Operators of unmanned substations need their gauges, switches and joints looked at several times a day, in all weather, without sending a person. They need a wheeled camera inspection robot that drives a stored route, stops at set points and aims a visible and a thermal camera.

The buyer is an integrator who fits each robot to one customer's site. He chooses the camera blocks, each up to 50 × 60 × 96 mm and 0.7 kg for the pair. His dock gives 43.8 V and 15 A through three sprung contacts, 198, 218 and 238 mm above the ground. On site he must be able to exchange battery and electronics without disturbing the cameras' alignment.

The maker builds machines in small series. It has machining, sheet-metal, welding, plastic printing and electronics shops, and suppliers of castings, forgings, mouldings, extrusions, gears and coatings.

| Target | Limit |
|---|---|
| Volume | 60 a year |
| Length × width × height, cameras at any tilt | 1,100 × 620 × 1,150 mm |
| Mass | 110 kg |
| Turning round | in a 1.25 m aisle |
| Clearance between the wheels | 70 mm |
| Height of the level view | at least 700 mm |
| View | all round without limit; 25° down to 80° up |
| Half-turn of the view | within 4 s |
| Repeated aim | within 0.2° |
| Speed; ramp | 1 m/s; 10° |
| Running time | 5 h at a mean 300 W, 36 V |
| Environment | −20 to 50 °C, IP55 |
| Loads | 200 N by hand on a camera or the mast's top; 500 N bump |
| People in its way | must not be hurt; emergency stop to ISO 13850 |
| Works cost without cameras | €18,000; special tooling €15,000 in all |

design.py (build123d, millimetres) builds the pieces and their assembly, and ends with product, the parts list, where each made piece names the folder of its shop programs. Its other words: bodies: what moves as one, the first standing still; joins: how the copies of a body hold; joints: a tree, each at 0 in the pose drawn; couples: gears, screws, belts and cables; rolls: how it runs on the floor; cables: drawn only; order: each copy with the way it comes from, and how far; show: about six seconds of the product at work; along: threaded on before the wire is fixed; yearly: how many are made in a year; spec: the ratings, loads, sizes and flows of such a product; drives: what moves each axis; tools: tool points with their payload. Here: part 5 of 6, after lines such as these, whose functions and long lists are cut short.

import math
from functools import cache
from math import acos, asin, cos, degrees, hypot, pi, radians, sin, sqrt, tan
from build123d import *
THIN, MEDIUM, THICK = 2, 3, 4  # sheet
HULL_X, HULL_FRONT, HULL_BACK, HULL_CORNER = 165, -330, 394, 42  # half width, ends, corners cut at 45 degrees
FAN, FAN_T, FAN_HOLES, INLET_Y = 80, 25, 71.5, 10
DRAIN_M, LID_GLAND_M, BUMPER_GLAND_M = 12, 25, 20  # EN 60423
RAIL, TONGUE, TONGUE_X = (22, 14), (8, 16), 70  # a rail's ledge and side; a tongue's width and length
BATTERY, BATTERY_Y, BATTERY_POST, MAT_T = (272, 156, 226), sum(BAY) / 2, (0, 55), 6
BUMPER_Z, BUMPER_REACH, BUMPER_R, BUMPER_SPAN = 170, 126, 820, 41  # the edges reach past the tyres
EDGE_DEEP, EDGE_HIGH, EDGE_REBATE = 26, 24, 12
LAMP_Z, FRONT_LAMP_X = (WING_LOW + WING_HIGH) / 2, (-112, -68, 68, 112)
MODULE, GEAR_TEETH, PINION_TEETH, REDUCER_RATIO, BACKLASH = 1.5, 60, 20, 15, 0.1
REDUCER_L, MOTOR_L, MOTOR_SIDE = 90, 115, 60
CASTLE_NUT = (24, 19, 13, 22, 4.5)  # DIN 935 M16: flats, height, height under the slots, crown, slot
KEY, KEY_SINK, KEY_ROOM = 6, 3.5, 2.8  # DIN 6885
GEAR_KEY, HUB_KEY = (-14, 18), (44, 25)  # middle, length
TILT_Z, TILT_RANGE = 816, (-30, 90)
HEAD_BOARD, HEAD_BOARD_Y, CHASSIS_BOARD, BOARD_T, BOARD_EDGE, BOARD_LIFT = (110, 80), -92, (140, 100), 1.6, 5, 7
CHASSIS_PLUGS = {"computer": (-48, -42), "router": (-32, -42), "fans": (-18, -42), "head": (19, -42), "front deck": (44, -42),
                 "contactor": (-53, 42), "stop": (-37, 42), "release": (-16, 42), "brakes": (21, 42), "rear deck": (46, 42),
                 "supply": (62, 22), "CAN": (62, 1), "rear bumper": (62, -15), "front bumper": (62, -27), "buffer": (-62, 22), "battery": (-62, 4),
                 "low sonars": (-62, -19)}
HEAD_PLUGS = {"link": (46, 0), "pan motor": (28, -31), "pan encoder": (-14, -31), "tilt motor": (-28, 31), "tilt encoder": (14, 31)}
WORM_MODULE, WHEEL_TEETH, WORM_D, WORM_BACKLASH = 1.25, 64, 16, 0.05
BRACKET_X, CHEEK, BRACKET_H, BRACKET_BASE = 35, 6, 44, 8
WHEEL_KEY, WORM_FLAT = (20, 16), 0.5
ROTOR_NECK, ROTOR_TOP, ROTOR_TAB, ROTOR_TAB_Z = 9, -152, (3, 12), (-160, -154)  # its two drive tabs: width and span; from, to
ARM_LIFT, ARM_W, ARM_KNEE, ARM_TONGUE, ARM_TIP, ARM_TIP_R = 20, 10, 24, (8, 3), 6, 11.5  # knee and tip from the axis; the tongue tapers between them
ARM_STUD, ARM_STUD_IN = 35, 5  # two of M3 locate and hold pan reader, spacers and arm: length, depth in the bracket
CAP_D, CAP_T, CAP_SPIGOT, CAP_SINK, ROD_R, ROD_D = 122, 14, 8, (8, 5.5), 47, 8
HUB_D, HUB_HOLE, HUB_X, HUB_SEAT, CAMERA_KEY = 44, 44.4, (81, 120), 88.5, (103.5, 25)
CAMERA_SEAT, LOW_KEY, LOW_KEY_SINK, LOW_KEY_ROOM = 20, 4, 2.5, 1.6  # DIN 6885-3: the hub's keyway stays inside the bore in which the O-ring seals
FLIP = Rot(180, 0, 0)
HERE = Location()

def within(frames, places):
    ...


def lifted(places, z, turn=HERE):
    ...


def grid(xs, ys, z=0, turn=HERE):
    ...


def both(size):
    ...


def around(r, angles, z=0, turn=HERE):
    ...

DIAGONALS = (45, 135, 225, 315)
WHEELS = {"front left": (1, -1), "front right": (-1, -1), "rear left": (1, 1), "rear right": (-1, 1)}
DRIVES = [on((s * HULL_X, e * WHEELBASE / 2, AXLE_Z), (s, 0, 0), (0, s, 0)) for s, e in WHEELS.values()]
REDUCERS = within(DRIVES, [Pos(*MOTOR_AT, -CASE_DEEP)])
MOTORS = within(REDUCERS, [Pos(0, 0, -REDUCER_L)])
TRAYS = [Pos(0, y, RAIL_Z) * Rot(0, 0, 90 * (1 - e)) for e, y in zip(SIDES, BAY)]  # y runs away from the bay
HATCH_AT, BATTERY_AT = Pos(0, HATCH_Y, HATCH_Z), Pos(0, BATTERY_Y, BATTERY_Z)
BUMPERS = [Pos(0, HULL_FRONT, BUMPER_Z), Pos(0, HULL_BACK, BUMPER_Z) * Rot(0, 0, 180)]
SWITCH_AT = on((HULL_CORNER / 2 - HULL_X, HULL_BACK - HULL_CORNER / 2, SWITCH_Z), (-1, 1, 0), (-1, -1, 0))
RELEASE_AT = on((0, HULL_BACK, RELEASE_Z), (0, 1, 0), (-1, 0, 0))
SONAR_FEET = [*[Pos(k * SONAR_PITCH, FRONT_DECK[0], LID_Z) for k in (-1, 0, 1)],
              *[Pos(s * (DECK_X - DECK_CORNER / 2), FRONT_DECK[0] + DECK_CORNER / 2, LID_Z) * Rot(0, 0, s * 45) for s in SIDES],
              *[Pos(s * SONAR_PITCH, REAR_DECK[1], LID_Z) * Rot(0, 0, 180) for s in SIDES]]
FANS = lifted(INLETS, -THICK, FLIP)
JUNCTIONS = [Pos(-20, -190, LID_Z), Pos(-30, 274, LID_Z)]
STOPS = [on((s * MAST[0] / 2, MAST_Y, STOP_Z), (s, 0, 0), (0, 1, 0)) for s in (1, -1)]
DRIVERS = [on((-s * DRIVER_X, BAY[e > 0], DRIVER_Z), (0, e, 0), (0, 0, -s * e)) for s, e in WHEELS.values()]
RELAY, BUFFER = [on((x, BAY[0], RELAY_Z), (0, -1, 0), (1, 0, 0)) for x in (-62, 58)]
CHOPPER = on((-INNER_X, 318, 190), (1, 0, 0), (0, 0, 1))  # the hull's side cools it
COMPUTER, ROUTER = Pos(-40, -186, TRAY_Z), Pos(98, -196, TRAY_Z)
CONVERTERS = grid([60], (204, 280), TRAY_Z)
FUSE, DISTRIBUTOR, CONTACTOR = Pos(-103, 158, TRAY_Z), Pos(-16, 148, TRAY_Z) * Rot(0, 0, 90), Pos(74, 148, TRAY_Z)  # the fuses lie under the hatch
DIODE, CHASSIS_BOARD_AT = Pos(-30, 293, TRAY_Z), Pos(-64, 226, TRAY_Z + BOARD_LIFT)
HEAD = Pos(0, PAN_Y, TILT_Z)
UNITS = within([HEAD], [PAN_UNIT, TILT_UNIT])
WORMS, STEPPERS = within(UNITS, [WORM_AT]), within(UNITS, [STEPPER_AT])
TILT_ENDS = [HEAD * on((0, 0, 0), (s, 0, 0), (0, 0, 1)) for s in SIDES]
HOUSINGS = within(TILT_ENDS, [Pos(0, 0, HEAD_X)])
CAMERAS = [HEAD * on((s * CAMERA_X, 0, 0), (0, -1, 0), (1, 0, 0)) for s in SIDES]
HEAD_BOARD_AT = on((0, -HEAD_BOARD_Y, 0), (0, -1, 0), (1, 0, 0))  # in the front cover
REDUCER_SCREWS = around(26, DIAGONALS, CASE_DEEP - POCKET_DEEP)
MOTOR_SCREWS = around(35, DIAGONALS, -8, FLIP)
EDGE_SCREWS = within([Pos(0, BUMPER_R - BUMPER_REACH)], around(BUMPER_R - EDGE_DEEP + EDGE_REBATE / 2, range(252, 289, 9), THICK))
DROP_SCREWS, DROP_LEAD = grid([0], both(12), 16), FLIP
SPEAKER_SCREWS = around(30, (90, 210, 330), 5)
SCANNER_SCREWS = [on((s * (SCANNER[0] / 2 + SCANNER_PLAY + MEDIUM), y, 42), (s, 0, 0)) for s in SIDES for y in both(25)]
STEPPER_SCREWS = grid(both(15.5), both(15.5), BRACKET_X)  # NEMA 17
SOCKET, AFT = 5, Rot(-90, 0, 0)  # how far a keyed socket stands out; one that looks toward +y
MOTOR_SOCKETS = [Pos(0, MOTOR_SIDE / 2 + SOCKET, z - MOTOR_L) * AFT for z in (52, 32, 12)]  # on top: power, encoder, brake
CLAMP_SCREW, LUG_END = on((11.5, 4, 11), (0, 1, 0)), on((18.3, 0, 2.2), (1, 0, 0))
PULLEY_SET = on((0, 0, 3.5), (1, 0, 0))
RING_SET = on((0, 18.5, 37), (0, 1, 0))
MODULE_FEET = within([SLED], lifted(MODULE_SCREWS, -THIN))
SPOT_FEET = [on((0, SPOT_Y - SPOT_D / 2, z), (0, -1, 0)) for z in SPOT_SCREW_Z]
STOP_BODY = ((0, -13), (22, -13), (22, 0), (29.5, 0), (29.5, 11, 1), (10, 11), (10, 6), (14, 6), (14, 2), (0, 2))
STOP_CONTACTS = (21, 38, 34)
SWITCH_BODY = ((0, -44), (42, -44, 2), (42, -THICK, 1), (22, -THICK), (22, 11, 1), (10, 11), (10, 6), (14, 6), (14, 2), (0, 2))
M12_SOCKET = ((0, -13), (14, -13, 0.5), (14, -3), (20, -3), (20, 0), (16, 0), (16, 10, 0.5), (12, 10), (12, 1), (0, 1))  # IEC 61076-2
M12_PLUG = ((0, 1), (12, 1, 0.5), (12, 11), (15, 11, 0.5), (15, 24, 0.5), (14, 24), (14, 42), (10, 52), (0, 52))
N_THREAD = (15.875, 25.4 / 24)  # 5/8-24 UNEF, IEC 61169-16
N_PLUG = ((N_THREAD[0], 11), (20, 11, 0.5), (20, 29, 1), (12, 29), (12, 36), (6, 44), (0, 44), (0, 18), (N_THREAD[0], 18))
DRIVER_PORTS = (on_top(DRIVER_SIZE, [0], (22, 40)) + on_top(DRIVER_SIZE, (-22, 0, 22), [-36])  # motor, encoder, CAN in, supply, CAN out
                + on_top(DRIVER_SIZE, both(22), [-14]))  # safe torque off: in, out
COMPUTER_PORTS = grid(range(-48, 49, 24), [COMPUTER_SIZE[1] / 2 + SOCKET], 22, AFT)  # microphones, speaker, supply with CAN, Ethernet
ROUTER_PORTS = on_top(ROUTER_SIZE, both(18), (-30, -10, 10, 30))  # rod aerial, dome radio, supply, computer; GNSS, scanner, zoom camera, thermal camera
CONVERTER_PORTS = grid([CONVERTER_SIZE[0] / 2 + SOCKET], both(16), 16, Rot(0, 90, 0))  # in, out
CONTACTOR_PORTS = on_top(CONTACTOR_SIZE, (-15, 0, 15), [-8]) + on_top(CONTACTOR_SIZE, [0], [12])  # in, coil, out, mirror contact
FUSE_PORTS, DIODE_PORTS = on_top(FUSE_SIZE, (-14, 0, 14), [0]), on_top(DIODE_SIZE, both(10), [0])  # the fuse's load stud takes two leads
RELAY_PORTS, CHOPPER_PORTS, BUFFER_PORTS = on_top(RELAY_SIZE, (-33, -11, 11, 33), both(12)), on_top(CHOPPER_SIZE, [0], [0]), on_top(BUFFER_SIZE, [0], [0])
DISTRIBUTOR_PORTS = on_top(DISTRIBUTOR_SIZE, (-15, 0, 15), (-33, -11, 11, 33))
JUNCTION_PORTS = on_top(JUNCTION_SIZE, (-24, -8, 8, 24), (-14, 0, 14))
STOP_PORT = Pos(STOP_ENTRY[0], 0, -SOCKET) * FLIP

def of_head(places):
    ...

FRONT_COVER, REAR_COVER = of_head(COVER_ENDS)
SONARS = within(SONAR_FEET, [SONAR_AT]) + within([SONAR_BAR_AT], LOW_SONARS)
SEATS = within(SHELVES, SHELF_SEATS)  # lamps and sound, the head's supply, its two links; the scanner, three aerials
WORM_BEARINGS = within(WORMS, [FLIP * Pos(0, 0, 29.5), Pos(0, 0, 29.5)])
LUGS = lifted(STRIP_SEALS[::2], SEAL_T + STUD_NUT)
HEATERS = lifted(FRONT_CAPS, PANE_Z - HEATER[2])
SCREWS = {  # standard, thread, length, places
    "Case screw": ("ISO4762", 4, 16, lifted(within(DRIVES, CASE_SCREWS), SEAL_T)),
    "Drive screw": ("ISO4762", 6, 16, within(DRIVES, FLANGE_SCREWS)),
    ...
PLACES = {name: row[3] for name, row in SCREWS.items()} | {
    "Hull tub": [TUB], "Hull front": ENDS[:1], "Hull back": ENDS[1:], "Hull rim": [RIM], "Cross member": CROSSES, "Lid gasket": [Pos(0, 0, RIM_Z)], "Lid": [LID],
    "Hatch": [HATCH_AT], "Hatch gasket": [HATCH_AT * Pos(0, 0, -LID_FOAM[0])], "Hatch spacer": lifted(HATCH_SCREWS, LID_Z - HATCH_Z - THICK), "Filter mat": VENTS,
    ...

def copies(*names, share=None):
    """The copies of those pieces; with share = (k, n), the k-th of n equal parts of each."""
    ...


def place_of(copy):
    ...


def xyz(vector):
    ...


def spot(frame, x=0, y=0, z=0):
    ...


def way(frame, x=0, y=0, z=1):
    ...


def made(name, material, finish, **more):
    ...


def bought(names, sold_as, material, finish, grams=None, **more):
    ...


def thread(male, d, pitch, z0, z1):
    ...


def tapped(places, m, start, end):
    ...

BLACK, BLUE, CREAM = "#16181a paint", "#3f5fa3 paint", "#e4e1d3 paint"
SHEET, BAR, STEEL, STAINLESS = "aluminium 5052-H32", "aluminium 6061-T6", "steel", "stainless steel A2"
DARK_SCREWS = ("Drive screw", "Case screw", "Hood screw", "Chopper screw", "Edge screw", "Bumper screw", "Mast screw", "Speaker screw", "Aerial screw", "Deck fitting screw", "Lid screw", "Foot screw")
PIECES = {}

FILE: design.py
for entry in [
    *[made(name, SHEET, BLACK) for name in ("Hull tub", "Hull front", "Hull back", "Hull rim", "Cross member", "Lid", "Bumper plate", "Bumper rib", "Bulkhead", "Sonar bracket",
                                            "Mast foot", "Mast cap", "Scanner bracket", "Aerial bracket")],
    *[made(name, SHEET, BLUE) for name in ("Front deck", "Middle deck", "Rear deck")],
    *[made(name, SHEET, CREAM) for name in ("Pedestal front", "Pedestal back", "Pedestal side", "Pedestal wing", "Wing floor", "Sun shield", "Lamp shield")],
    *[made(name, SHEET, "aluminium") for name in ("Front tray", "Rear tray")],
    made("Hatch", SHEET, BLACK),
    made("Camera sled", SHEET, "aluminium"),
    *[made(name, "foam", "black foam") for name in ("Lid gasket", "Battery pad", "Head gasket")],
    *[made(name, BAR, CREAM) for name in ("Pedestal top", "Pan base", "Tilt housing", "Camera tube", "Camera hub", "Rear cap")],
    *[made(name, BAR, "black anodised aluminium") for name in ("Gearbox case", "Gearbox cover", "Pan hub")],
    *[made(name, BAR, "aluminium") for name in ("Deck post", "Worm bracket", "Tie rod", "Pan sleeve", "Pan spacer", "Tilt spacer")],
    *[made(name, BAR, BLACK) for name in ("Mast tube", "Aerial stem", "Vent collar")],
    *[made(name, "PA12", CREAM) for name in ("Front cover", "Rear cover", "Lamp foot")],
    *[made(name, "case-hardening steel 16MnCr5", "blackened steel") for name in ("Wheel gear", "Pinion")],
    *[made(name, "stainless steel 303", "stainless steel") for name in ("Pan spindle", "Tilt shaft")],
    *[made(name, "FR4", "green plastic") for name in ("Head board", "Chassis board")],
    made("Front cap", BAR, CREAM, threads=thread(False, 76, 1, 8.5, CAP_T)),
    made("Window ring", BAR, "black anodised aluminium", threads=thread(True, 76, 1, 8.5, 14.5)),
    made("Speaker ring", BAR, "#141a46 paint"),
    made("Type plate", "stainless steel 304", "stainless steel"),
    made("Head body", "aluminium A356", CREAM),
    made("Wheel trim", "ASA", "#e9e9ec plastic"),
    made("Output shaft", "alloy steel 42CrMo4", "blackened steel"),
    made("Wheel hub", "aluminium 7075-T6", "anodised aluminium"),
    made("Worm", "alloy steel 42CrMo4", "steel"),
    made("Charging block", "phenolic laminate", "black plastic"),
    made("Charging strip", "copper", "nickel"),
    made("Battery guide", SHEET, BLACK),
    *[made(name, "foam", "black foam") for name in ("Hatch gasket", "Battery mat")],
    *[made(name, SHEET, BLACK) for name in ("Lid rib", "Tray rail", "Tray stop", "Air scoop", "Sonar bar", "Socket bracket")],
    made("Driver panel", SHEET, "aluminium"),
    made("Pedestal door", SHEET, CREAM),
    made("Vent hood", "PA12", BLACK),
    made("Thrust ring", "alloy steel 42CrMo4", "blackened steel"),
    *[made(name, "acetal (POM)", "black plastic") for name in ("Pane spacer", "Torque tube")],
    made("Torque arm", SHEET, "aluminium"),
    # Anaerobic thread lock also seals the threads and countersunk heads that pass a wall; it would craze the trims and the buffer battery's box,
    # whose screws have a nylon patch all round.
    *[bought(name, f"{standard} M{m}x{length} with {'nylon locking patch' if name in ('Trim screw', 'Panel unit screw') else 'thread lock'}", STAINLESS,
             "black steel" if name in DARK_SCREWS else "stainless steel") for name, (standard, m, length, _) in SCREWS.items()],
    bought("Strip screw", "ISO10642 M4x25", "brass", "nickel"),
    bought("Tray screw", "knurled thumb screw DIN 464 M5 x 10, with nylon locking patch", STAINLESS, "stainless steel", threads=thread(True, 5, 0.8, 0, -10)),
    bought(("Wheel rim", "Tyre"), "pneumatic wheel 340 x 84, 10 inch aluminium rim, 4 bolts on 100, with tyre and tube", "aluminium", ("white paint", "black rubber"), (1250, 1350)),
    bought(("Wheel motor stator", "Wheel motor rotor"), "brushless servo motor 60 mm, 36 V 200 W, 3000 rpm, 0.64 N m, with encoder and spring brake 0.7 N m, 24 V 5 W", STEEL, ("black paint", "steel"), (1100, 300)),
    bought(("Reducer case", "Reducer output", "Reducer input"), "planetary reducer 60 mm, 15:1, 44 N m, with reinforced output bearings for 1500 N radial", STEEL, ("aluminium", "steel", "steel"), (925, 75, 200),
           threads=tapped(REDUCER_SCREWS, 5, 15, 27) + tapped(lifted(MOTOR_SCREWS, REDUCER_L), 5, 8, 22)),
    bought(("Stepper stator", "Stepper rotor"), "NEMA stepper motor 17, 42 x 48, D shaft 5, 0.55 N m, 2 A", STEEL, ("black paint", "steel"), (280, 90),
           threads=tapped(lifted(STEPPER_SCREWS, -BRACKET_X), 3, 0, 4.5)),
    # The hobbing machine cuts only straight across, so the throated wheel comes from a gear maker
    bought("Worm wheel", "throated worm wheel, module 1.25, 64 teeth, for a right-hand worm of 16 with one start, bore 25 with keyway", "phosphor bronze", "bronze", 580),
    bought("Motor pulley", "timing pulley GT2, 20 teeth, 6 mm belt, bore 5", "aluminium", "aluminium", 6, threads=tapped(lifted([PULLEY_SET], 7.5), 3, 0, 5)),
    bought("Worm pulley", "timing pulley GT2, 40 teeth, 6 mm belt, bore 8", "aluminium", "aluminium", 16, threads=tapped(lifted([PULLEY_SET], 9), 4, 0, 5)),
    bought("Belt", "timing belt GT2, 2 mm pitch, 6 wide, endless, 134 long", "rubber", "black rubber", 1, flexible=True),
    bought("Encoder ring", "magnetic encoder ring 64, bore 25, absolute", STEEL, "black steel", 220, threads=tapped(lifted([RING_SET], 1), 4, 0, 7)),
    bought("Encoder reader", "magnetic encoder reader for ring 64, absolute 18 bit, SSI, 5 V", "zinc", "zinc", 32),
    bought(("Slip ring", "Slip ring rotor"), "capsule slip ring 22 mm, 18 ways of 2 A, with two channels of 100 Mbit Ethernet, rotor with two drive tabs", "plastic", "black plastic", (35, 10)),
    *[bought((f"{name} bearing outer", f"{name} bearing inner"), size, "bearing steel", "steel", grams) for name, size, grams in (
        ("Large", "BEARING 6205", (90, 38)), ("Small", "BEARING 6202", (32, 13)), ("Tilt", "BEARING 6005", (55, 25)),
        ("Pan", "ball bearing 6008-2RS, 40 x 68 x 15", (130, 60)), ("Worm", "flanged ball bearing F608ZZ, 8 x 22 x 7", (10, 3)))],
    *[bought(name, f"rotary shaft seal {size}, nbr", "rubber NBR", "black rubber", grams) for name, size, grams in (
        ("Wheel seal", "25 x 40 x 7", 12), ("Tilt seal", "25 x 40 x 7", 12), ("Pan seal", "48 x 68 x 8", 28))],
    *[bought(name, size, "rubber EPDM", "black rubber") for name, size in (
        ("Flange O-ring", "O-ring 140 x 2"), ("Cap O-ring", "O-ring 103 x 2"), ("Window O-ring", "ORING 62x2"), ("Block O-ring", "O-ring 110 x 2"),
        ("Pan hub O-ring", "O-ring 80 x 2"), ("Housing O-ring", "O-ring 80 x 2"), ("Camera hub O-ring", "O-ring 21.5 x 2"))],
    *[bought(name, "bonded seal M4, 4.5 x 7 x 1, nitrile", STAINLESS, "stainless steel") for name in ("Case screw seal", "Front cap seal", "Rear cap seal", "Strip seal")],
    bought("Worm unit seal", "bonded seal M5, 5.7 x 10 x 1, nitrile", STAINLESS, "stainless steel"),
    bought("Post screw seal", "bonded seal M6, 6.7 x 11 x 1, nitrile", STAINLESS, "stainless steel"),
    *[bought(name, f"parallel key DIN6885 A 6 x 6 x {size[1]}", "steel C45", "steel") for name, size in (
        ("Gear key", GEAR_KEY), ("Hub key", HUB_KEY), ("Worm wheel key", WHEEL_KEY))],
    bought("Camera key", f"low parallel key DIN 6885-3 A {KEY} x {LOW_KEY} x {CAMERA_KEY[1]}", "steel C45", "steel"),
    bought("Case dowel", "ISO2338 4x14", STEEL, "steel"),
    bought("Cap pin", "ISO2338 3x8", STAINLESS, "stainless steel"),
    *[bought(name, f"hardened dowel pin ISO 8734, {size}", "bearing steel", "steel") for name, size in (("Stop pin", "3 x 16"), ("Stop finger", "5 x 22"))],
    *[bought(name, f"shaft circlip DIN 471 {size}", "spring steel", "blackened steel", flexible=True) for name, size in (("Gear circlip", "22 x 1.2"), ("Worm circlip", "8 x 0.8"))],
    *[bought(f"{name} clinch nut", f"CLINCH M{m}", STAINLESS, "stainless steel") for name, m in (("Drive", 6), ("Bumper", 6), ("Lid", 5), ("Hatch", 5), ("Knob", 5), ("Deck", 3), ("Tray", 5), ("Panel", 4))],
    *[bought(name, f"{kind} M{m}x{pitch}", STAINLESS, "stainless steel", threads=thread(False, m, pitch, 0, high)) for name, kind, m, pitch, high in (
        ("Switch nut", "panel nut", 22, 1.5, 5), ("Sonar nut", "panel nut", 18, 1, 4), ("Lamp nut", "panel nut", 16, 1, 3), ("Aerial nut", "panel nut", 16, 1, 3),
        ("Microphone nut", "panel nut", 12, 1, 3), ("Socket nut", "panel nut", 16, 1.5, 3), ("Pan nut", "self-locking shaft nut KM5", 25, 1.5, 7),
        ("Hub nut", "castle nut DIN 935", 16, 1.5, CASTLE_NUT[1]))],  # tightened to 80 N m; its washer is picked so that a slot then meets the pin's hole
    bought("Coax nut", "panel nut 5/8-24 UNEF", "brass", "nickel", threads=thread(False, *N_THREAD, 0, 3)),
    *[bought(f"{name} socket", f"M12 panel socket, {poles}, rear mounting M16 x 1.5, IP67", "brass", "nickel", 18, threads=thread(True, 16, 1.5, 0, 10) + thread(False, 12, 1, 1, 10))
      | bought(f"{name} plug", f"M12 cable plug, {poles}, IP67", "PA6", "black plastic", 18, threads=thread(True, 12, 1, 1, 11))
      for name, poles in (("Pedestal", "A-coded, 12 poles of 1.5 A"), ("Head", "A-coded, 8 poles of 2 A"), ("Network", "X-coded, 8 poles, shielded"))],
    bought("Coax socket", "N bulkhead socket, 50 ohm, IP67", "brass", "nickel", 28, threads=thread(True, *N_THREAD, 0, 18)),
    bought("Coax plug", "N cable plug, 50 ohm, IP67", "brass", "nickel", 28, threads=thread(False, *N_THREAD, 11, 18)),
    bought("Drain plug", "one-way enclosure drain plug M12 x 1.5, IP66", "PA6", "black plastic", 3, threads=thread(True, DRAIN_M, 1.5, 0, -THICK)),
    *[bought(name, f"cable gland M{m} x 1.5, {insert}, IP68", "PA6", "black plastic", threads=thread(True, m, 1.5, 0, -7)) for name, m, insert in (
        ("Lid gland", LID_GLAND_M, "slit insert for 7 cables"), ("Bumper gland", BUMPER_GLAND_M, "insert for 6 cables, with blanking pins"), ("Mast gland", 12, "cable 2 to 5"), ("Stop gland", 12, "cable 2 to 5"), ("Lamp gland", 12, "cable 2 to 5"))],
    bought("Tray grommet", "push-in rubber grommet 16 x 8 x 3", "rubber EPDM", "black rubber"),
    *[bought(name, "ISO4032 M4", "brass", "brass") for name in ("Strip nut", "Lug nut")],
    bought("Ring lug", "crimp ring terminal M4, 1.5-2.5 mm2", "copper", "tin", 0.8),
    bought("Lug washer", "spring lock washer M4, DIN 127 B, 4.1 x 7.6 x 0.9", "spring steel", "zinc steel"),
    bought("Hub washer", "ISO7089 M16", STAINLESS, "stainless steel"),
    bought("Pinion washer", "large washer 5.3 x 20 x 1.5", STEEL, "zinc steel"),
    bought("Split pin", "opened split pin ISO1234 4 x 32, in a castle nut M16, zinc-plated steel", "mild steel", "zinc steel", 3, set=True),
    bought("Board spacer", "aluminium spacer 3.2 x 6 x 7", "aluminium", "aluminium"),
    bought("Torque arm spacer", f"aluminium round spacer M3 x {ARM_LIFT}, plain, outside 6", "aluminium", "aluminium"),
    bought("Torque arm stud", f"ROD M3x{ARM_STUD} with thread lock", STAINLESS, "stainless steel"),
    bought("Torque arm nut", "ISO4032 M3 with thread lock", STAINLESS, "stainless steel"),
    *[bought(name, "aluminium spacer 5.3 x 9 x 2", "aluminium", "aluminium") for name in ("Gasket spacer", "Hatch spacer")],
    bought("Stepper washer", "ISO7089 M3", STAINLESS, "stainless steel"),
    *[bought(name, "ISO7089 M4", STAINLESS, "stainless steel") for name in ("Front unit washer", "Rear unit washer")],
    bought("Board insert", "INSERT M3x6", "brass", "brass"),
    bought("Deck knob", "lobed thumb screw M5 x 8, head 26", "PA6", "black plastic", 9, threads=thread(True, 5, 0.8, 0, -8)),
    bought("Breather", "membrane vent plug M12 x 1.5", "PA6", "grey plastic", 3, threads=thread(True, 12, 1.5, 0, -7)),
    bought("Glass window", "coated glass window 70 x 4", "glass", "#2b322c plastic", 39),
    bought("Germanium window", "coated germanium window 70 x 4", "germanium", "#33301f plastic", 82),
    bought("Window heater", "self-regulating PTC heater foil, ring 60 x 51, 12 V 8 W, 40 C, self-adhesive", "polyimide", "#b5651d plastic", 1),  # germanium spreads the heat itself
    bought("Clear window heater", "transparent ITO heater film 60, 12 V 5 W, with thermostat 40 C and thermal fuse, optically clear adhesive", "PET", "clear", 1),
    bought("Zoom camera", "network zoom camera block 1080p, 30x, 12 V 5 W", "plastic", "black plastic", 300, threads=tapped(MODULE_FEET, 3, 0, 6)),
    bought("Thermal camera", "network thermal camera core 640 x 480, autofocus, 12 V 4 W", "aluminium", "black paint", 380, threads=tapped(MODULE_FEET, 3, 0, 6)),
    bought(("Spot lamp", "Spot lamp face"), "LED spot lamp 12 V 6 W, IP66", "aluminium", ("white paint", "black plastic"), (240, 20), threads=tapped(SPOT_FEET, 4, 0, 10)),
    bought(("Front lamp", "Front lamp lens"), "LED panel lamp M16, 12 V 1 W, IP67", "aluminium", ("#a9aaa2 paint", "white plastic"), (16, 2), threads=thread(True, 16, 1, 0, -22)),
    bought("Side lamp", "LED marker lamp 130 x 18, 12 V 1 W, IP67", "PC", "#f3ead8 plastic", 25),
    bought("Microphone", "panel microphone M12, IP67", "aluminium", "black plastic", 10, threads=thread(True, 12, 1, 0, -18)),
    bought("Speaker", "weatherproof speaker 70 mm, 8 ohm 5 W", STEEL, "black plastic", 130, threads=tapped(SPEAKER_SCREWS, 3, 5, 11)),
    bought("Sonar", "ultrasonic sensor M18, 12 V, RS-485, IP67", "PBT", "black plastic", 25, threads=thread(True, 18, 1, 0, -18)),
    bought("Drop sensor", "optical drop sensor 12 V, IP67", "PBT", "#4a66a8 plastic", 35),
    bought("Safety edge", f"pressure-sensitive safety edge 24 x 26 with 8k2 end resistor, EPDM on an aluminium rail, bent to R {BUMPER_R}", "aluminium", "#26282a rubber", 420,
           threads=tapped(within([Pos(0, BUMPER_REACH - BUMPER_R)], EDGE_SCREWS), 4, THICK, 14)),
    bought(("Laser scanner", "Scanner window"), "outdoor laser scanner 190 degrees, 25 Hz, 24 V 10 W, IP67", "aluminium", ("#dfe3e0 paint", "black plastic"), (1000, 100),
           threads=tapped(SCANNER_SCREWS, 5, MEDIUM + 0.2, 14)),
    bought("GNSS aerial", "GNSS aerial 74 mm with a 2.4 / 5 GHz radio element, two leads, thread M16 x 1.5", "ASA", "white plastic", 120, threads=thread(False, 16, 1.5, 0, 13)),
    bought("Rod aerial", "glass-fibre rod aerial 2.4 / 5 GHz, 290 long, N socket", "glass fibre", "white plastic", 130, threads=thread(True, 16, 1, 0, -14)),
    bought(("Emergency stop", "Emergency stop head"), "emergency stop station, box 64 x 64 x 46, mushroom 40, 2 NC, sealed entry for two leads in its back, IP65", "PA6",
           ("yellow plastic", "red plastic"), (150, 14)),
    bought(("Main switch", "Main switch knob"), "battery isolator switch for a 22 mm panel hole, 48 V 100 A, IP65", "PA6", "black plastic", (110, 8), threads=thread(True, 22, 1.5, -THICK, 10)),
    bought(("Release switch", "Release switch knob", "Release switch contacts"), "key selector switch for a 22 mm panel hole, three positions, 2 changeover, 1 NC, 1 NO, IP65", "PA6",
           ("black plastic", "black plastic", "grey plastic"), (14, 14, 32), threads=thread(True, 22, 1.5, 0, -13)),
    bought("Battery", "LiFePO4 battery 36 V 50 Ah, 1800 Wh, self-heating 150 W, with BMS protection and thermistor, in a flame-retardant box with two handles", "PC-ABS V0", "#27405e plastic", 15500),
    bought("Buffer battery", "LiFePO4 buffer module 24 V 1.5 Ah, with charger, protection and thermistor, in a flame-retardant box", "PC-ABS V0", "#27405e plastic", 420),
    bought("Safety relay", "two-channel safety relay 24 V 3 W, PL d, for two stop buttons in series and two 8k2 edges, monitored reset, four safe outputs of 3 A", "PA6", "yellow plastic", 180),
    bought("Brake chopper", "shunt regulator 47 V with braking resistor, 50 W, 800 W peak", "aluminium", "black paint", 160),
    bought("Wheel driver", "servo driver 20 to 50 V, 10 A, 20 A peak, CAN, with two-channel safe torque off", "aluminium", "black paint", 280),
    bought("Computer", "fanless computer 15 to 36 V 25 W, with inertial unit and audio amplifier", "aluminium", "grey paint", 1300),
    bought("Radio router", "radio router with two aerial sockets, 4-port Ethernet switch and GNSS receiver, 24 V 8 W", "aluminium", "grey paint", 260),
    bought("Converter 24 V", "DC-DC converter 30 to 48 V in, 24 V 6.3 A", "aluminium", "aluminium", 230),
    bought("Converter 12 V", "DC-DC converter 30 to 48 V in, 12 V 5 A", "aluminium", "aluminium", 210),
    bought("Contactor", "DC contactor 48 V 60 A with precharge stage and mirror contact, coil 24 V 2 W", "PA6", "black plastic", 160),
    bought("Main fuse", "bolt-down fuse holder with fuse 58 V 60 A", "PA6", "black plastic", 60),
    bought("Charge diode", "ideal diode module 60 V 20 A", "aluminium", "black paint", 30),
    bought("Junction box", "sensor distributor, 12 sockets M8, IP67", "PBT", "black plastic", 80),
    bought("Power distributor", "fuse block 58 V 100 A, two banks and a minus bus, 12 ways", "PA6", "black plastic", 140),
    bought("Fan", "fan 80 x 25, 24 V 3 W, 64 m3/h", "PBT", "black plastic", 90),
    bought("Filter mat", "air filter mat G2, 76 x 10, open-cell", "foam", "grey foam", 2),
]:
    PIECES |= entry
PIECES["Tyre"]["material"] = "rubber NR"
PIECES["Reducer input"]["threads"] = tapped([CLAMP_SCREW], 4, 4.75, 14)
PIECES["Reducer output"]["threads"] = tapped([Pos(0, 0, 35)], 5, 0, 14)

BODIES, JOINTS, COUPLES, DRIVEN = {"chassis": []}, [], [], []
JOINS = []


def join(kind, *pairs):
    """Joins the copies of two pieces in their order; the fewer ones are shared out evenly."""
    for a, b in pairs:
        a, b = (v if isinstance(v, list) else copies(v) if v in PLACES else [v] for v in (a, b))
        n = max(len(a), len(b))
        JOINS.extend([a[k * len(a) // n], b[k * len(b) // n], kind] for k in range(n))


def hinge(name, parent, body, frame, axis=None, **more):
    JOINTS.append({"name": name, "type": "hinge", "on": parent, "moves": body, "at": spot(frame), "axis": axis or way(frame), **more})


for k, corner in enumerate(WHEELS):
    wheel, pinion, rotor, n = f"{corner} wheel", f"{corner} pinion", f"{corner} rotor", k + 1
    BODIES[wheel] = copies("Output shaft", "Wheel gear", "Gear key", "Gear circlip", "Hub key", "Thrust ring", "Wheel hub", "Hub washer", "Hub nut", "Split pin", "Wheel rim", "Tyre", "Wheel bolt",
                           "Wheel trim", "Trim screw", "Large bearing inner", "Small bearing inner", share=(k, 4))
    BODIES[pinion] = copies("Pinion", "Pinion washer", "Pinion screw", "Reducer output", share=(k, 4))
    BODIES[rotor] = copies("Wheel motor rotor", "Reducer input", "Collar screw", share=(k, 4))
    for body, frame in ((wheel, DRIVES[k]), (pinion, REDUCERS[k]), (rotor, MOTORS[k])):
        hinge(body, "chassis", body, frame, [1, 0, 0])
    COUPLES += [{"follows": pinion, "drive": wheel, "ratio": -GEAR_TEETH / PINION_TEETH, "between": [f"Pinion-{n}", f"Wheel gear-{n}"]},
                {"follows": rotor, "drive": pinion, "ratio": REDUCER_RATIO, "between": [f"Reducer input-{n}", f"Reducer output-{n}"], "unit": True}]
    DRIVEN.append({"joint": wheel, "by": [f"Wheel motor stator-{n}", f"Wheel motor rotor-{n}"], "rated": 24, "peak": 45, "speed": 400, "brake": True})

BODIES["head"] = copies("Head body", "Pan hub", "Pan hub screw", "Pan hub O-ring", "Pan seal", "Pan bearing outer", "Slip ring rotor", "Front cover", "Rear cover", "Head gasket", "Cover screw", "Head board",
                        "Board insert", "Head board screw", "Worm bracket", "Worm unit screw", "Worm unit seal", "Worm bearing outer", "Stepper stator", "Stepper screw", "Belt", "Encoder reader", "Reader screw",
                        "Stepper washer", "Tilt housing", "Housing O-ring", "Housing screw", "Tilt seal", "Tilt bearing outer", "Stop pin",
                        "Torque tube", "Torque arm", "Torque arm spacer", "Torque arm stud", "Torque arm nut")
BODIES["cameras"] = copies("Worm wheel", "Worm wheel key", "Encoder ring", "Ring screw", share=(1, 2)) + copies(
    "Tilt shaft", "Tilt spacer", "Tilt bearing inner", "Stop finger", "Camera key", "Camera hub", "Pinch screw", "Cap pin", "Window heater", "Camera tube", "Front cap", "Rear cap", "Cap O-ring", "Window O-ring", "Window ring",
    "Pane spacer", "Clear window heater", "Glass window", "Germanium window", "Tie rod", "Front cap screw", "Rear cap screw", "Camera sled", "Sled screw", "Module screw", "Zoom camera", "Thermal camera", "Lamp gland", "Breather",
    "Camera hub O-ring", "Front cap seal", "Rear cap seal", "Lamp shield", "Sun shield", "Shield screw", "Lamp foot", "Lamp screw", "Spot lamp", "Spot lamp face")
# The pan wheel stands still on the spindle, and its worm runs round it with the head; the tilt wheel turns with the cameras.
hinge("pan", "chassis", "head", HEAD)
hinge("tilt", "head", "cameras", HEAD, [-1, 0, 0], range=list(TILT_RANGE))

for k, (axis, sense, rated, peak, speed) in enumerate((("pan", 1, 5, 8, 60), ("tilt", -1, 8, 10, 30))):
    worm, rotor, n = f"{axis} worm", f"{axis} rotor", k + 1
    BODIES[worm] = copies("Worm", "Worm bearing inner", "Worm circlip", "Worm pulley", "Worm pulley screw", share=(k, 2))
    BODIES[rotor] = copies("Stepper rotor", "Motor pulley", "Motor pulley screw", share=(k, 2))
    hinge(worm, "head", worm, WORMS[k])
    hinge(rotor, "head", rotor, STEPPERS[k])
    COUPLES += [{"follows": worm, "drive": axis, "ratio": sense * WHEEL_TEETH, "between": [f"Worm-{n}", f"Worm wheel-{n}"]},
                {"follows": rotor, "drive": worm, "between": [f"Motor pulley-{n}", f"Worm pulley-{n}"], "belt": f"Belt-{n}"}]
    DRIVEN.append({"joint": axis, "by": [f"Stepper stator-{n}", f"Stepper rotor-{n}"], "rated": rated, "peak": peak, "speed": speed})

# All welds are TIG; the hull's seams are continuous and dressed.
join("weld", ("Hull front", "Hull tub"), ("Hull back", "Hull tub"), ("Cross member", "Hull tub"), ("Hull rim", "Hull tub"), ("Hull rim", "Hull front"), ("Hull rim", "Hull back"),
     ("Bumper rib", "Bumper plate"), ("Pedestal side", "Pedestal front"), ("Pedestal side", "Pedestal back"), ("Pedestal wing", "Pedestal side"), ("Pedestal wing", "Pedestal front"),
     ("Pedestal wing", "Pedestal back"), ("Wing floor", "Pedestal wing"), ("Wing floor", "Pedestal side"),
     ("Mast tube", "Mast foot"), ("Mast cap", "Mast tube"), ("Aerial stem", "Mast cap"), ("Camera hub", "Camera tube"),
     ("Vent collar", ["Hatch-1", "Hull back-1"]), ("Battery guide", "Cross member-1"), ("Battery guide", "Cross member-2"), ("Lid rib", "Lid"), ("Air scoop", "Hatch"),
     ("Tray stop", "Hull tub"), ("Tray rail", "Tray stop"), ("Tray rail", "Cross member"), ("Sonar bar", "Bumper plate-1"))
join("solder", ("Strip screw", "Charging strip"))  # silver-soldered before plating, as studs
join("press", ("Drive clinch nut", "Hull tub"), ("Bumper clinch nut", ["Hull front-1", "Hull back-1"]), ("Lid clinch nut", "Hull rim"), ("Knob clinch nut", "Bulkhead"),
     ("Hatch clinch nut", "Lid"), ("Tray clinch nut", "Cross member"), ("Panel clinch nut", "Cross member"), ("Deck clinch nut", ["Front deck-1", "Rear deck-1"]))
# Dowels, seals and the inner rings on wheel shafts and worms take their grip from their tolerance (m6; oversize rubber; k5), and are drawn at the nominal size
join("press", ("Case dowel", "Gearbox case"), ("Cap pin", copies("Front cap", "Rear cap")), ("Wheel seal", "Gearbox cover"), ("Large bearing inner", "Output shaft"),
     ("Small bearing inner", "Output shaft"), ("Pan bearing outer", "Pan hub"), ("Pan seal", "Pan hub"), ("Tilt bearing outer", "Tilt housing"), ("Tilt seal", "Tilt housing"),
     ("Worm bearing outer", "Worm bracket"), ("Worm bearing inner", "Worm"))
join("press", ("Board insert", "Front cover"))  # knurled, and set in hot
join("stake", ("Split pin", "Output shaft"))
join("clamp", ("Reducer input", "Wheel motor rotor"), ("Camera hub", "Tilt shaft"))
join("snap", ("Gear circlip", "Output shaft"), ("Worm circlip", "Worm"), ("Tray grommet", "Tray stop"))
join("glue", ("Battery pad", "Hatch"), ("Hatch gasket", "Hatch"), ("Lid gasket", "Hull rim"), ("Battery mat", "Hull tub"),
     ("Clear window heater", "Glass window"), ("Window heater", "Germanium window"))  # self-adhesive
join("glue", ("Front lamp lens", "Front lamp"))  # potted
join("rests", (copies("Filter mat", share=(0, 2)), "Hatch"))  # the fans suck the inlet mats onto their slots
join("glue", ("Stop pin", "Tilt housing-1"), ("Stop finger", "Tilt shaft"))  # retaining compound
join("glue", ("Tilt bearing inner", "Tilt shaft"))  # a light grade of it, so that the slid-on rings don't fret as the shaft rocks


def put(what, direction=None, travel=0):
    """One step: those copies or groups come from that direction."""
    what = [what] if isinstance(what, str) else what
    names = [copy for name in what for copy in (copies(name) if name in PLACES else [name])]
    return [{"put": names, **({"from": list(direction), "travel": travel} if direction else {})}]


def seat(*names, share=None, travel=40, sense=1):
    """Steps in which each copy comes along its own axis."""
    steps = []
    for name in names:
        ways = {}
        for copy in copies(name, share=share):
            ways.setdefault(tuple(way(place_of(copy), z=sense)), []).append(copy)
        steps += [step for direction, batch in ways.items() for step in put(batch, direction, travel)]
    return steps


def moved(what, *path):
    return [{**put(what)[0], "path": [list(move) for move in path]}]


def group(name, *steps):
    return [{"group": name, "steps": [step for some in steps for step in some]}]


def scaled(direction, length):
    return [v * length for v in direction]


ABOVE, BELOW, AHEAD, BEHIND, LEFT, RIGHT = (0, 0, 1), (0, 0, -1), (0, -1, 0), (0, 1, 0), (1, 0, 0), (-1, 0, 0)


def drive_unit(k):
    out, back, share = way(DRIVES[k]), way(DRIVES[k], z=-1), (k, 4)

    def mine(*names):
        return copies(*names, share=share)

    return (group(f"shaft {k + 1}", put(mine("Output shaft")), seat("Gear key", share=share), put(mine("Wheel gear"), back, 50), put(mine("Gear circlip"), back, 30),
                  put(mine("Small bearing inner", "Small bearing outer"), back, 30), put(mine("Large bearing inner", "Large bearing outer"), out, 110))
            + group(f"motor {k + 1}", put(mine("Gearbox case")), put(mine("Case dowel"), out, 20), put(mine("Reducer case", "Reducer output", "Reducer input"), back, 60),
                    seat("Reducer screw", share=share, travel=60), put(mine("Pinion"), out, 60), seat("Pinion washer", "Pinion screw", share=share),
                    put(mine("Wheel motor stator", "Wheel motor rotor"), back, 50), seat("Motor screw", "Collar screw", share=share, travel=140))
            + group(f"drive {k + 1}", put(mine("Gearbox cover")), put(mine("Wheel seal"), back, 40), put(mine("Flange O-ring"), back, 10),
                    put(f"@shaft {k + 1}", back, 120), put(f"@motor {k + 1}", back, 60), seat("Case screw seal", "Case screw", share=share)))


def wheel(k):
    out, share = way(DRIVES[k]), (k, 4)
    return (seat("Thrust ring", share=share, travel=90) + seat("Hub key", share=share) + seat("Wheel hub", "Hub washer", "Hub nut", share=share, travel=90)
            + seat("Split pin", share=share) + put(copies("Wheel rim", "Tyre", share=share), out, 90) + seat("Wheel bolt", "Wheel trim", "Trim screw", share=share, travel=60))


def bumper(k):
    share = (k, 2)
    sonars = [step for n in range(len(SONAR_FEET), len(SONARS)) for step in seat("Sonar", "Sonar nut", share=(n, len(SONARS)), travel=20)]
    return group(f"bumper {k + 1}", put(copies("Bumper plate", share=share)), put(copies("Bumper rib", share=share), BELOW, 80), put("Sonar bar", BELOW, 80) + sonars if k == 0 else [],
                 put(copies("Safety edge", share=share), way(BUMPERS[k], 0, -1, 0), 30), seat("Edge screw", "Drop sensor", "Drop sensor screw", share=share))


def through_hatch(what, k, reach):
    """From its place toward the battery's bay, and up out of the hatch."""
    return moved(what, way(TRAYS[k], 0, -TONGUE[1], 0), (0, 0, 2), way(TRAYS[k], 0, TONGUE[1] - reach, 0), scaled(ABOVE, 380))


def worm_unit(k):
    share, along = (k, 2), way(WORMS[k])
    return group(f"worm unit {k + 1}", put(copies("Worm bracket", share=share)), put(copies("Worm", share=share), along, 90),
                 *[put([f"Worm bearing inner-{n}", f"Worm bearing outer-{n}"], way(WORM_BEARINGS[n - 1]), 30) for n in (2 * k + 1, 2 * k + 2)], seat("Worm circlip", share=share),
                 moved(copies("Stepper stator", "Stepper rotor", share=share), scaled(along, -4), way(UNITS[k], 0, -4, 0), scaled(along, -90)),
                 seat("Stepper washer", "Stepper screw", "Motor pulley", "Motor pulley screw", "Worm pulley", "Worm pulley screw", share=share, travel=20),
                 [{"put": [f"Belt-{k + 1}"], "in_place": "wound"}],  # it is endless, and slipped on while the stepper is loose
                 seat("Torque arm stud") if k == 0 else [], seat("Encoder reader", share=share),
                 seat("Torque arm spacer", "Torque arm", "Torque arm nut") if k == 0 else seat("Reader screw"))


def camera_groups(k):
    share, n = (k, 2), k + 1
    return (group(f"tube {n}", put(f"Camera tube-{n}"), put(f"Camera hub-{n}", way(TILT_ENDS[k], z=-1), 30))
            + group(f"sled {n}", put(f"Camera sled-{n}"), put(("Zoom camera", "Thermal camera")[k], ABOVE, 20), seat("Module screw", share=share))
            + group(f"pane {n}", put(("Glass window", "Germanium window")[k]), put(("Clear window heater", "Window heater")[k], BEHIND, 20))
            + group(f"front {n}", put(f"Front cap-{n}"), put([f"Cap O-ring-{n}", f"Cap pin-{n}"], BEHIND, 20), put(f"Window O-ring-{n}", AHEAD, 20), put(f"@pane {n}", AHEAD, 20),
                    put(f"Pane spacer-{n}", AHEAD, 20), put(f"Window ring-{n}", AHEAD, 20), put(f"@sled {n}", BEHIND, 20), seat("Sled screw", share=share, travel=120))
            + group(f"back {n}", put(f"Rear cap-{n}"), put([f"Cap O-ring-{n + 2}", f"Cap pin-{n + 2}"], AHEAD, 20), put(("Lamp gland", "Breather")[k], BEHIND, 20), put(copies("Tie rod", share=share), AHEAD, 20),
                    seat("Rear cap seal", "Rear cap screw", share=share)))


def camera(k):
    share, n, out = (k, 2), k + 1, way(TILT_ENDS[k])
    return (seat("Camera hub O-ring", "Camera key", share=share) + put(f"@tube {n}", out, 45) + seat("Pinch screw", share=share, travel=180) + put(f"@back {n}", BEHIND, 310)
            + put(f"@front {n}", AHEAD, 130) + seat("Front cap seal", "Front cap screw", share=share) + put(("@lamp", "Sun shield")[k], ABOVE, 80) + seat("Shield screw", share=share, travel=12))


REAR_NUTS = [nut for nut in copies("Lid clinch nut") if place_of(nut).position.Y > HULL_BACK]  # over the outlets

ORDER = [
    *put("Hull tub"), *[step for k in range(4) for step in moved(copies("Drive clinch nut", share=(k, 4)), way(DRIVES[k], z=-10), (0, 0, 280))],
    *[step for k in range(2) for step in group(f"cross member {k + 1}", put(f"Cross member-{k + 1}"), seat("Tray clinch nut", "Panel clinch nut", share=(k, 2)))],
    *put(["@cross member 1", "@cross member 2"], ABOVE, 280), *put("Battery guide", ABOVE, 280), *put("Tray stop", ABOVE, 90), *put("Tray rail", ABOVE, 70),
    *put("Hull front", AHEAD, 60), *put("Hull back", BEHIND, 60), *seat("Vent collar", share=(1, 2)), *put("Hull rim", ABOVE, 20),
    *seat("Bumper clinch nut", "Drain plug", travel=10), *put([nut for nut in copies("Lid clinch nut") if nut not in REAR_NUTS], BELOW, 10),
    *moved(REAR_NUTS, scaled(BELOW, 10), scaled(BEHIND, 40)),
    *[step for k in range(2) for step in moved(copies("Tray grommet", share=(k, 2)), way(TRAYS[k], 0, -20, 0), scaled(ABOVE, 90))],
    *seat("Battery mat", travel=290), *[step for name in ("Brake chopper", "Chopper screw") for step in moved(name, scaled(LEFT, 50), scaled(BEHIND, 30), scaled(ABOVE, 230))],
    *seat("Bumper gland"), *put(["Release switch", "Release switch knob"], BEHIND, 60),
    *moved(["Main switch", "Main switch knob"], way(SWITCH_AT, z=-38), scaled(ABOVE, 80)), *seat("Switch nut"),
    *seat("Release switch contacts", sense=-1),
    *[step for k in range(3) for step in group(f"strip {k + 1}", put(f"Charging strip-{k + 1}"), seat("Strip screw", share=(k, 3)))],
    *group("charger", put("Charging block"), put(["@strip 1", "@strip 2", "@strip 3"], BEHIND, 30), seat("Strip seal", "Strip nut", "Ring lug", "Lug washer", "Lug nut"), put("Block O-ring", AHEAD, 20)),
    *put("@charger", BEHIND, 30), *seat("Block screw"), *seat("Filter mat", share=(1, 2)), *seat("Vent hood", "Hood screw", travel=45),
    *[step for k in range(4) for step in drive_unit(k) + put(f"@drive {k + 1}", way(DRIVES[k]), 280) + seat("Drive screw", share=(k, 4))],  # the motors are plugged from above, before the trays go in
    *group("front tray", put("Front tray"), seat("Computer", "Radio router", "Front unit washer", "Front unit screw", travel=60)),
    *group("rear tray", put("Rear tray"),
           seat("Converter 24 V", "Converter 12 V", "Contactor", "Main fuse", "Power distributor", "Charge diode", "Rear unit washer", "Rear unit screw",
                "Board spacer", "Chassis board", "Chassis board screw", travel=60)),
    *group("front panel", put("Driver panel-1"), seat("Wheel driver", "Driver screw", share=(0, 2)), seat("Safety relay", "Buffer battery", "Panel unit screw")),
    *group("rear panel", put("Driver panel-2"), seat("Wheel driver", "Driver screw", share=(1, 2))),
    *[step for k in range(4) for step in wheel(k)],
    *[step for k in range(2) for step in bumper(k) + put(f"@bumper {k + 1}", way(BUMPERS[k], 0, -1, 0), 40)], *seat("Bumper screw", travel=30),
    *[step for k in range(len(SONAR_FEET)) for step in group(f"sonar {k + 1}", put(f"Sonar bracket-{k + 1}"), seat("Sonar", "Sonar nut", share=(k, len(SONARS)), travel=25))],
    *[step for k in range(2) for step in group(f"bulkhead {k + 1}", put(f"Bulkhead-{k + 1}"), seat("Knob clinch nut", share=(k, 2), travel=10))
      + group(f"deck {k + 1}", put(("Front deck", "Rear deck")[k]), seat("Deck clinch nut", "Side lamp", "Side lamp screw", share=(k, 2), travel=15))],
    *group("pedestal", put("Pedestal front"), put("Pedestal side", BEHIND, 20), put("Pedestal wing", BEHIND, 20), put("Wing floor", BELOW, 20),
           put("Pedestal back", BEHIND, 20),
           *[put([f"Front lamp-{n}", f"Front lamp lens-{n}"], AHEAD, 30) for n in range(1, 5)],
           *[moved(f"Lamp nut-{k + 1}", (0, 35, 0), (-x, 0, 0), (0, 0, 100)) for k, x in enumerate(FRONT_LAMP_X)], seat("Type plate", "Microphone", "Microphone nut", travel=25),
           moved("Speaker", (0, 20, 0), (0, 0, 120)), seat("Speaker ring", "Speaker screw")),
    *group("mast", put("Mast foot"), put("Mast tube", ABOVE, 20), put("Mast cap", ABOVE, 20), put("Aerial stem", ABOVE, 20),
           seat("GNSS aerial", "Mast gland", "Scanner bracket", "Scanner bracket screw"),
           *[put([f"Emergency stop-{k + 1}", f"Emergency stop head-{k + 1}"], way(at), 40) for k, at in enumerate(STOPS)], seat("Stop screw"), put(["Laser scanner", "Scanner window"], BEHIND, 120),
           seat("Scanner screw", "Aerial bracket", "Aerial screw", "Rod aerial", "Aerial nut", travel=20)),
    *worm_unit(0), *worm_unit(1), *camera_groups(0), *camera_groups(1),
    *group("lamp", put("Lamp shield"), put("Lamp foot", ABOVE, 20), put(["Spot lamp", "Spot lamp face"], ABOVE, 20), seat("Lamp screw")),
    *group("pan hub", put("Pan hub"), put(["Pan bearing inner-1", "Pan bearing outer-1"], BELOW, 40), put("Pan seal", BELOW, 20), put("Pan hub O-ring", ABOVE, 20)),
    *[step for k in range(2) for step in group(f"housing {k + 1}", put(f"Tilt housing-{k + 1}"), seat("Tilt seal", share=(k, 2)), seat("Housing O-ring", share=(k, 2), sense=-1),
                                               put([f"Tilt bearing inner-{k + 1}", f"Tilt bearing outer-{k + 1}"], way(HOUSINGS[k], z=-1), 30), seat("Stop pin", sense=-1) if k == 0 else [])],
    *group("front cover", put("Front cover"), seat("Board insert", "Head board", "Head board screw", travel=50)),
    *group("pan axis", put("Pan spindle"), put(["Slip ring", "Slip ring rotor"], BELOW, 50), seat("Slip ring screw"), put("@pan hub", ABOVE, 140), put("Pan sleeve", ABOVE, 120),
           put(["Pan bearing inner-2", "Pan bearing outer-2"], ABOVE, 90), put("Pan spacer", ABOVE, 70), seat("Worm wheel key", share=(0, 2)),
           *[put(copy, ABOVE, 70) for copy in ("Worm wheel-1", "Encoder ring-1", "Pan nut-1")], seat("Ring screw", share=(0, 2)),
           put("Torque tube", ABOVE, 130)),  # over the rotor's leads, before they get their plugs; its notch is turned to the front, for the arm
    *group("tilt axis", put("Tilt shaft"), seat("Stop finger"), put("Encoder ring-2", LEFT, 120), seat("Worm wheel key", share=(1, 2)),
           *[put(copy, LEFT, 90) for copy in ("Worm wheel-2", "Tilt spacer-1", "@housing 2")], seat("Ring screw", share=(1, 2))),
    *group("foot", put("Pedestal top"), put("Pan base", ABOVE, 20), seat("Foot screw", travel=80)),
    *group("head", put("Head body"), put("@pan axis", BELOW, 90), seat("Pan hub screw", travel=60), put("@tilt axis", LEFT, 210), put("@housing 1", RIGHT, 70), seat("Housing screw"),
           put("@worm unit 1", AHEAD, 60), put("@worm unit 2", BEHIND, 60), seat("Worm unit seal", "Worm unit screw"), put("Head gasket-1", AHEAD, 50), put("Head gasket-2", BEHIND, 50),
           put("@front cover", AHEAD, 60), put("Rear cover", BEHIND, 60), seat("Cover screw"), put("@foot", BELOW, 80), seat("Spindle screw"), camera(0), camera(1)),
    *[step for k, kinds in enumerate((("Pedestal socket", "Head socket", "Network socket-1", "Network socket-2"), ("Network socket-3", "Coax socket")))
      for step in group(f"sockets {k + 1}", put(f"Socket bracket-{k + 1}"), put(kinds, BELOW, 60), put(copies("Socket nut", "Coax nut")[4 * k:4 * k + 4], ABOVE, 20))],
    # The lid is wired on the bench, and its glands are tightened, before the decks go on; the leads hang down with their plugs.
    *group("lid", put("Lid"), put("Lid rib", ABOVE, 20), seat("Hatch clinch nut", "Deck post", "Post screw seal", "Post screw", "Lid gland", "Stop gland", "Junction box"),
           put([f"@sonar {k + 1}" for k in range(len(SONAR_FEET))], ABOVE, 30), seat("Deck fitting screw", travel=8), put(["@sockets 1", "@sockets 2"], ABOVE, 70), seat("Socket bracket screw", travel=15)),
    *put("Lid gasket", ABOVE, 20), *seat("Gasket spacer"), *put("@lid", ABOVE, 50), *seat("Lid screw"), *put(["@bulkhead 1", "@bulkhead 2"], ABOVE, 30), *seat("Bulkhead screw"),
    *put(["@deck 1", "@deck 2"], ABOVE, 110), *put("@pedestal", ABOVE, 20), *seat("Pedestal screw", travel=18), *put("Pedestal plug", ABOVE, 180),
    *put(["Network plug-3", "Coax plug"], ABOVE, 20), *put("@mast", ABOVE, 60), *seat("Mast screw"),  # the mast is plugged in before it is set down
    # Panels and trays go in through the hatch, and are plugged there; they come out the same way, with pedestal, head and mast in place.
    *through_hatch("@front panel", 0, 60), *seat("Panel screw", share=(0, 2), travel=15), *through_hatch("@rear panel", 1, 60), *seat("Panel screw", share=(1, 2), travel=15),
    *through_hatch("@front tray", 0, 220), *through_hatch("@rear tray", 1, 160),
    *moved(copies("Tray screw", share=(0, 2)), scaled(ABOVE, 15), scaled(BEHIND, 40), scaled(ABOVE, 60)), *seat("Tray screw", share=(1, 2), travel=75),
    *put("Battery", ABOVE, 290),
    *group("hatch", put("Hatch"), put("Air scoop", BELOW, 20), seat("Vent collar", "Filter mat", share=(0, 2)), seat("Hatch gasket", "Battery pad", sense=-1), seat("Fan", "Fan screw")),
    *seat("Hatch spacer"), *put("@hatch", ABOVE, 110), *seat("Hatch screw"), *moved("Middle deck", scaled(ABOVE, 70), scaled(LEFT, 400)), *seat("Deck knob"),
    *put("@head", ABOVE, 40), *seat("Top plate screw", travel=14),
    *moved(["Head plug", "Network plug-1", "Network plug-2"], scaled(ABOVE, 45), scaled(BEHIND, 80)), *seat("Pedestal door", "Door screw"),
]

# Supply rails
#   36 V, 60 A fuse: battery, main fuse, main switch, bank A of the distributor; the battery's minus goes to the distributor's minus bus.
#   36 V drives, 4 x 15 A fuse: bank A, contactor (which charges the drivers' capacitors first), bank B, the four wheel drivers (10 A, 20 A peak;
#   a motor draws 7 A, 14 A at its peak torque). The chopper on bank B burns what the motors give back above 47 V.
#   24 V, 6.3 A: bank A, converter, chassis board; from there computer, router (which feeds the scanner), safety relay, fans and buffer battery,
#   and, through the safety relay, contactor coil, brakes and head board.
#   12 V, 5 A: bank A, converter, chassis board; from there cameras, window heaters, lamps, sonars and drop sensors. 5 V and 3.3 V are made on the boards.
#   Every branch has a fuse of its own on the chassis board, sized for its plug and lead: resettable for sensors, lamps and fans, in a clip for the rest.
#   Charging, 43.8 V 15 A: the plus strip goes through the diode, which keeps it dead to the touch, to the main fuse's load stud, ahead of the main switch,
#   so that the switch isolates the robot on its dock too; the minus strip goes to the minus bus; the dock switches on when the middle strip answers.
#   Each lug lies between two nuts on a stud that is soldered into its strip. Below 0 C the battery warms itself from the dock before it takes charge.
# Drives and sensors
#   Wheel motor and its encoder: two cables to its own driver; the drivers hang on CAN from the chassis board.
#   Brakes (0.7 N m, 31 N m at the wheel): one cable each to the chassis board; they are never fed from bank B, which turning motors keep alive.
#   Stop circuit: the two stop buttons, in series, and both safety edges go to the safety relay, on two channels. Its outputs drop the drivers' safe torque off,
#   the brakes, the contactor and the head's 24 V; it resets only by the key, and only if the contactor's mirror contact has closed.
#   Key switch: one way it resets the relay; the other way it holds the relay off and feeds the brakes from the buffer battery, to push or tow the robot.
#   Pan and tilt steppers (1.2 A) and encoder readers: one cable each to the head board, which takes 24 V and RS-485 through the slip ring.
#   Cameras: 12 V (2.3 A with heaters and spot lamp, on two poles and two rings) and one Ethernet link each, through tilt shaft and slip ring to a socket of its own on the router;
#   each window heater hangs on its camera's supply, and the spot lamp's line runs with the zoom camera's.
#   Drop sensors and low sonars: to the chassis board through the hull's end glands. Deck sonars and lamps: through the two junction boxes.
#   Scanner and aerials: down the mast to the router; the dome on the mast is the main radio aerial, the rod a second one.
#   Speaker and microphones: to the computer. Fans and battery management: to the chassis board.
#   Head, pedestal and mast plug into the sockets that stand under them on the lid.
# The leads of battery, fuse, switch, contactor, charging strips and window heaters are single cores; all other cables have two or more.
# What runs fore and aft passes beside the battery, outside its guides, so that it lifts out once its plug is drawn.
# The units' own plugs, the stop lead's coupling in the mast, ties, and the spare length that lets hatch, trays, panels and mast be drawn out and unplugged, are left out

CABLE_BEND = 3.6  # bend radius in diameters
RED, DARK, GREY, PALE, ORANGE = "red rubber", "black rubber", "grey rubber", "#e4e1d3 rubber", "orange rubber"


def cable(d, finish, start, route, end, body="chassis", then=None):
    """A cable between two sockets. route: how far it runs straight out of the first, its corners, and how far into the second.
    then: the body that carries it from that corner on."""
    bends = [(start * Pos(0, 0, route[0])).position, *map(Vector, route[1:-1]), (end * Pos(0, 0, route[-1])).position]
    line = [start.position, *bends, end.position]
    through = [[body, line[0], line[1] - line[0]]]
    for k, (before, here, after) in enumerate(zip(line, bends, line[2:])):
        body = then[0] if then and k >= then[1] else body
        inward, onward = (here - before).normalized(), (after - here).normalized()
        r, half = CABLE_BEND * d, radians(inward.get_angle(onward)) / 2
        if half > 0.01:
            through += [[body, here - inward * r * tan(half), inward], [body, here + (onward - inward).normalized() * r * (1 / cos(half) - 1), inward + onward],
                        [body, here + onward * r * tan(half), onward]]
    through.append([body, line[-1], line[-1] - line[-2]])
    return {"d": d, "finish": finish, "through": [[on_body, xyz(at), xyz(along.normalized())] for on_body, at, along in through]}


def plug(name, along=0):
    """A lead at one of the boards' plugs."""
    board_at, (x, y) = (CHASSIS_BOARD_AT, CHASSIS_PLUGS[name]) if name in CHASSIS_PLUGS else (FRONT_COVER * HEAD_BOARD_AT, HEAD_PLUGS[name])
    return board_at * (Pos(x + along, y, BOARD_T) if abs(y) > 30 else Pos(x, y + along, BOARD_T))


def tail(frame, section, x=0, y=0):
    """The lead at the back of a round part."""
    return frame * Pos(x, y, section[0][1]) * FLIP


CELLS = within([BATTERY_AT * Pos(*BATTERY_POST)], grid((-14, 0, 14), [6], BATTERY[2] + 14))  # plus, data, minus
WAYS, BOXES = within([DISTRIBUTOR], DISTRIBUTOR_PORTS), [within([at], JUNCTION_PORTS) for at in JUNCTIONS]
STOP_LEADS, RELEASE_LEADS = within(within(STOPS, [STOP_PORT]), grid([0], both(2.2))), [tail(RELEASE_AT * Pos(0, y, -STOP_CONTACTS[2]), STOP_BODY) for y in both(10)]
FUSE_WAYS, DIODE_WAYS, CONTACTS, RAILS = within([FUSE], FUSE_PORTS), within([DIODE], DIODE_PORTS), within([CONTACTOR], CONTACTOR_PORTS), within(CONVERTERS, CONVERTER_PORTS)
PC_WAYS, NET, SAFE = within([COMPUTER], COMPUTER_PORTS), within([ROUTER], ROUTER_PORTS), within([RELAY], RELAY_PORTS)
SERVOS, MOTOR_WAYS = [within([at], DRIVER_PORTS) for at in DRIVERS], [within([at], MOTOR_SOCKETS) for at in MOTORS]
STRIP_LEADS, FAN_LEADS = within(LUGS, [LUG_END]), within(FANS, [Pos(0, FAN / 2, 12) * AFT])
EDGE_LEADS, DROP_LEADS = within(BUMPERS, [Pos(0, EDGE_DEEP - BUMPER_REACH, -10) * AFT]), within(PLACES["Drop sensor"], [DROP_LEAD])
RING_BELOW, RING_ABOVE = of_head(around(5, (270, 30, 150), -189.5, FLIP)), of_head(around(2.2, (270, 30, 150), ROTOR_TOP))  # supply with RS-485, zoom link, thermal link
CAMERA_LEADS = [CAMERAS[0] * Pos(4, 0, 43) * FLIP, CAMERAS[1] * Pos(0, 0, 51) * FLIP, CAMERAS[0] * Pos(-4, 2, 43) * FLIP]  # zoom, thermal, on to the spot lamp
HEATER_LEADS = within(HEATERS, grid(both(2), [28.5], 0, FLIP))
HEATER_FEEDS = within([CAMERAS[0] * Pos(0, 0, 43), CAMERAS[1] * Pos(0, 0, 51)], grid(both(8), [4], 0, FLIP))
DOME_LEADS = within(PLACES["GNSS aerial"], grid(both(1.8), [0], 13, FLIP))
UNDER, OVER = [tail(at, M12_SOCKET) for at in SEATS], lifted(SEATS[:5], M12_PLUG[-1][1]) + lifted(SEATS[5:], max(z for _, z, *_ in N_PLUG))
FASCIA_UNDER, FASCIA_OVER = within(UNDER[:1], around(3, DIAGONALS)), within(OVER[:1], [*around(2.7, range(0, 360, 60)), HERE])

CABLES = [
    # 36 V
    cable(6, RED, CELLS[0], [26, 20], FUSE_WAYS[2]),
    cable(6, RED, FUSE_WAYS[0], [27, (-109, 285, 328), 12], tail(SWITCH_AT, SWITCH_BODY, 0, -10)),
    cable(6, RED, tail(SWITCH_AT, SWITCH_BODY, 0, 10), [66, 26], WAYS[11]),
    cable(6, DARK, CELLS[2], [109, 12], WAYS[1]),
    cable(6, RED, WAYS[8], [26, 27], CONTACTS[0]),
    cable(6, RED, CONTACTS[2], [19, 42], WAYS[4]),
    cable(6, ORANGE, WAYS[3], [28, (64, 147, 333), (140, 150, 321), (146, 49, 298), (149, -95, 319), (152, -116, 290), (43, -119, 199), 25], SERVOS[0][3]),
    cable(6, ORANGE, WAYS[0], [26, (154, 116, 326), (155, -93, 306), 25], SERVOS[1][3]),
    cable(6, ORANGE, WAYS[2], [12, (-39, 148, 347), (-160, 190, 319), (-81, 193, 201), 17], SERVOS[2][3]),
    cable(6, ORANGE, WAYS[5], [43, (161, 207, 315), 34], SERVOS[3][3]),
    cable(5, ORANGE, WAYS[6], [28, (-111, 212, 358), (-150, 253, 314), 25], CHOPPER * CHOPPER_PORTS[0]),
    cable(4, DARK, WAYS[9], [13, (90, 183, 349), 96], RAILS[0]),
    cable(4, DARK, WAYS[10], [15, (104, 246, 340), 63], RAILS[2]),
    cable(4, RED, STRIP_LEADS[0], [14, 55], DIODE_WAYS[1]),
    cable(6, RED, DIODE_WAYS[0], [21, 25], FUSE_WAYS[1]),
    cable(4, DARK, STRIP_LEADS[2], [14, (-7, 286, 322), 17], WAYS[7]),
    # 24 V and 12 V
    cable(4, DARK, RAILS[1], [30, (108, 254, 335), 29], plug("supply", 4)),
    cable(4, DARK, RAILS[3], [98, 40], plug("supply", -4)),
    cable(4, DARK, plug("computer"), [27, (-142, 117, 334), (-145, -54, 328), 10], PC_WAYS[3]),
    cable(3.5, DARK, plug("router"), [26, (-141, 114, 348), (-141, -57, 349), (23, -151, 354), 11], NET[2]),
    cable(3, GREY, CELLS[1], [14, (-40, 140, 338), 24], plug("battery", -2)),
    cable(3, GREY, STRIP_LEADS[1], [6, (-77, 321, 314), 23], plug("battery", 2)),
    cable(3, DARK, FAN_LEADS[0], [87, (-71, 37, 323), 22], plug("fans", -1.5)),
    cable(3, DARK, FAN_LEADS[1], [28, (21, -19, 334), (-18, 52, 323), 22], plug("fans", 1.5)),
    # The stop circuit, and the brakes
    cable(4, DARK, STOP_LEADS[0], [40, 40], STOP_LEADS[3]),
    cable(4, DARK, STOP_LEADS[1], [16, (54, 250, 428), (126, 300, 428), (126, 300, 318), (142, 201, 328), (146, 149, 325), (141, 7, 299), (140, -77, 330), (158, -94, 263), 19], SAFE[7]),
    cable(3, DARK, EDGE_LEADS[0], [20, (0, -355, 130), (0, -269, 130), 3], SAFE[6]),
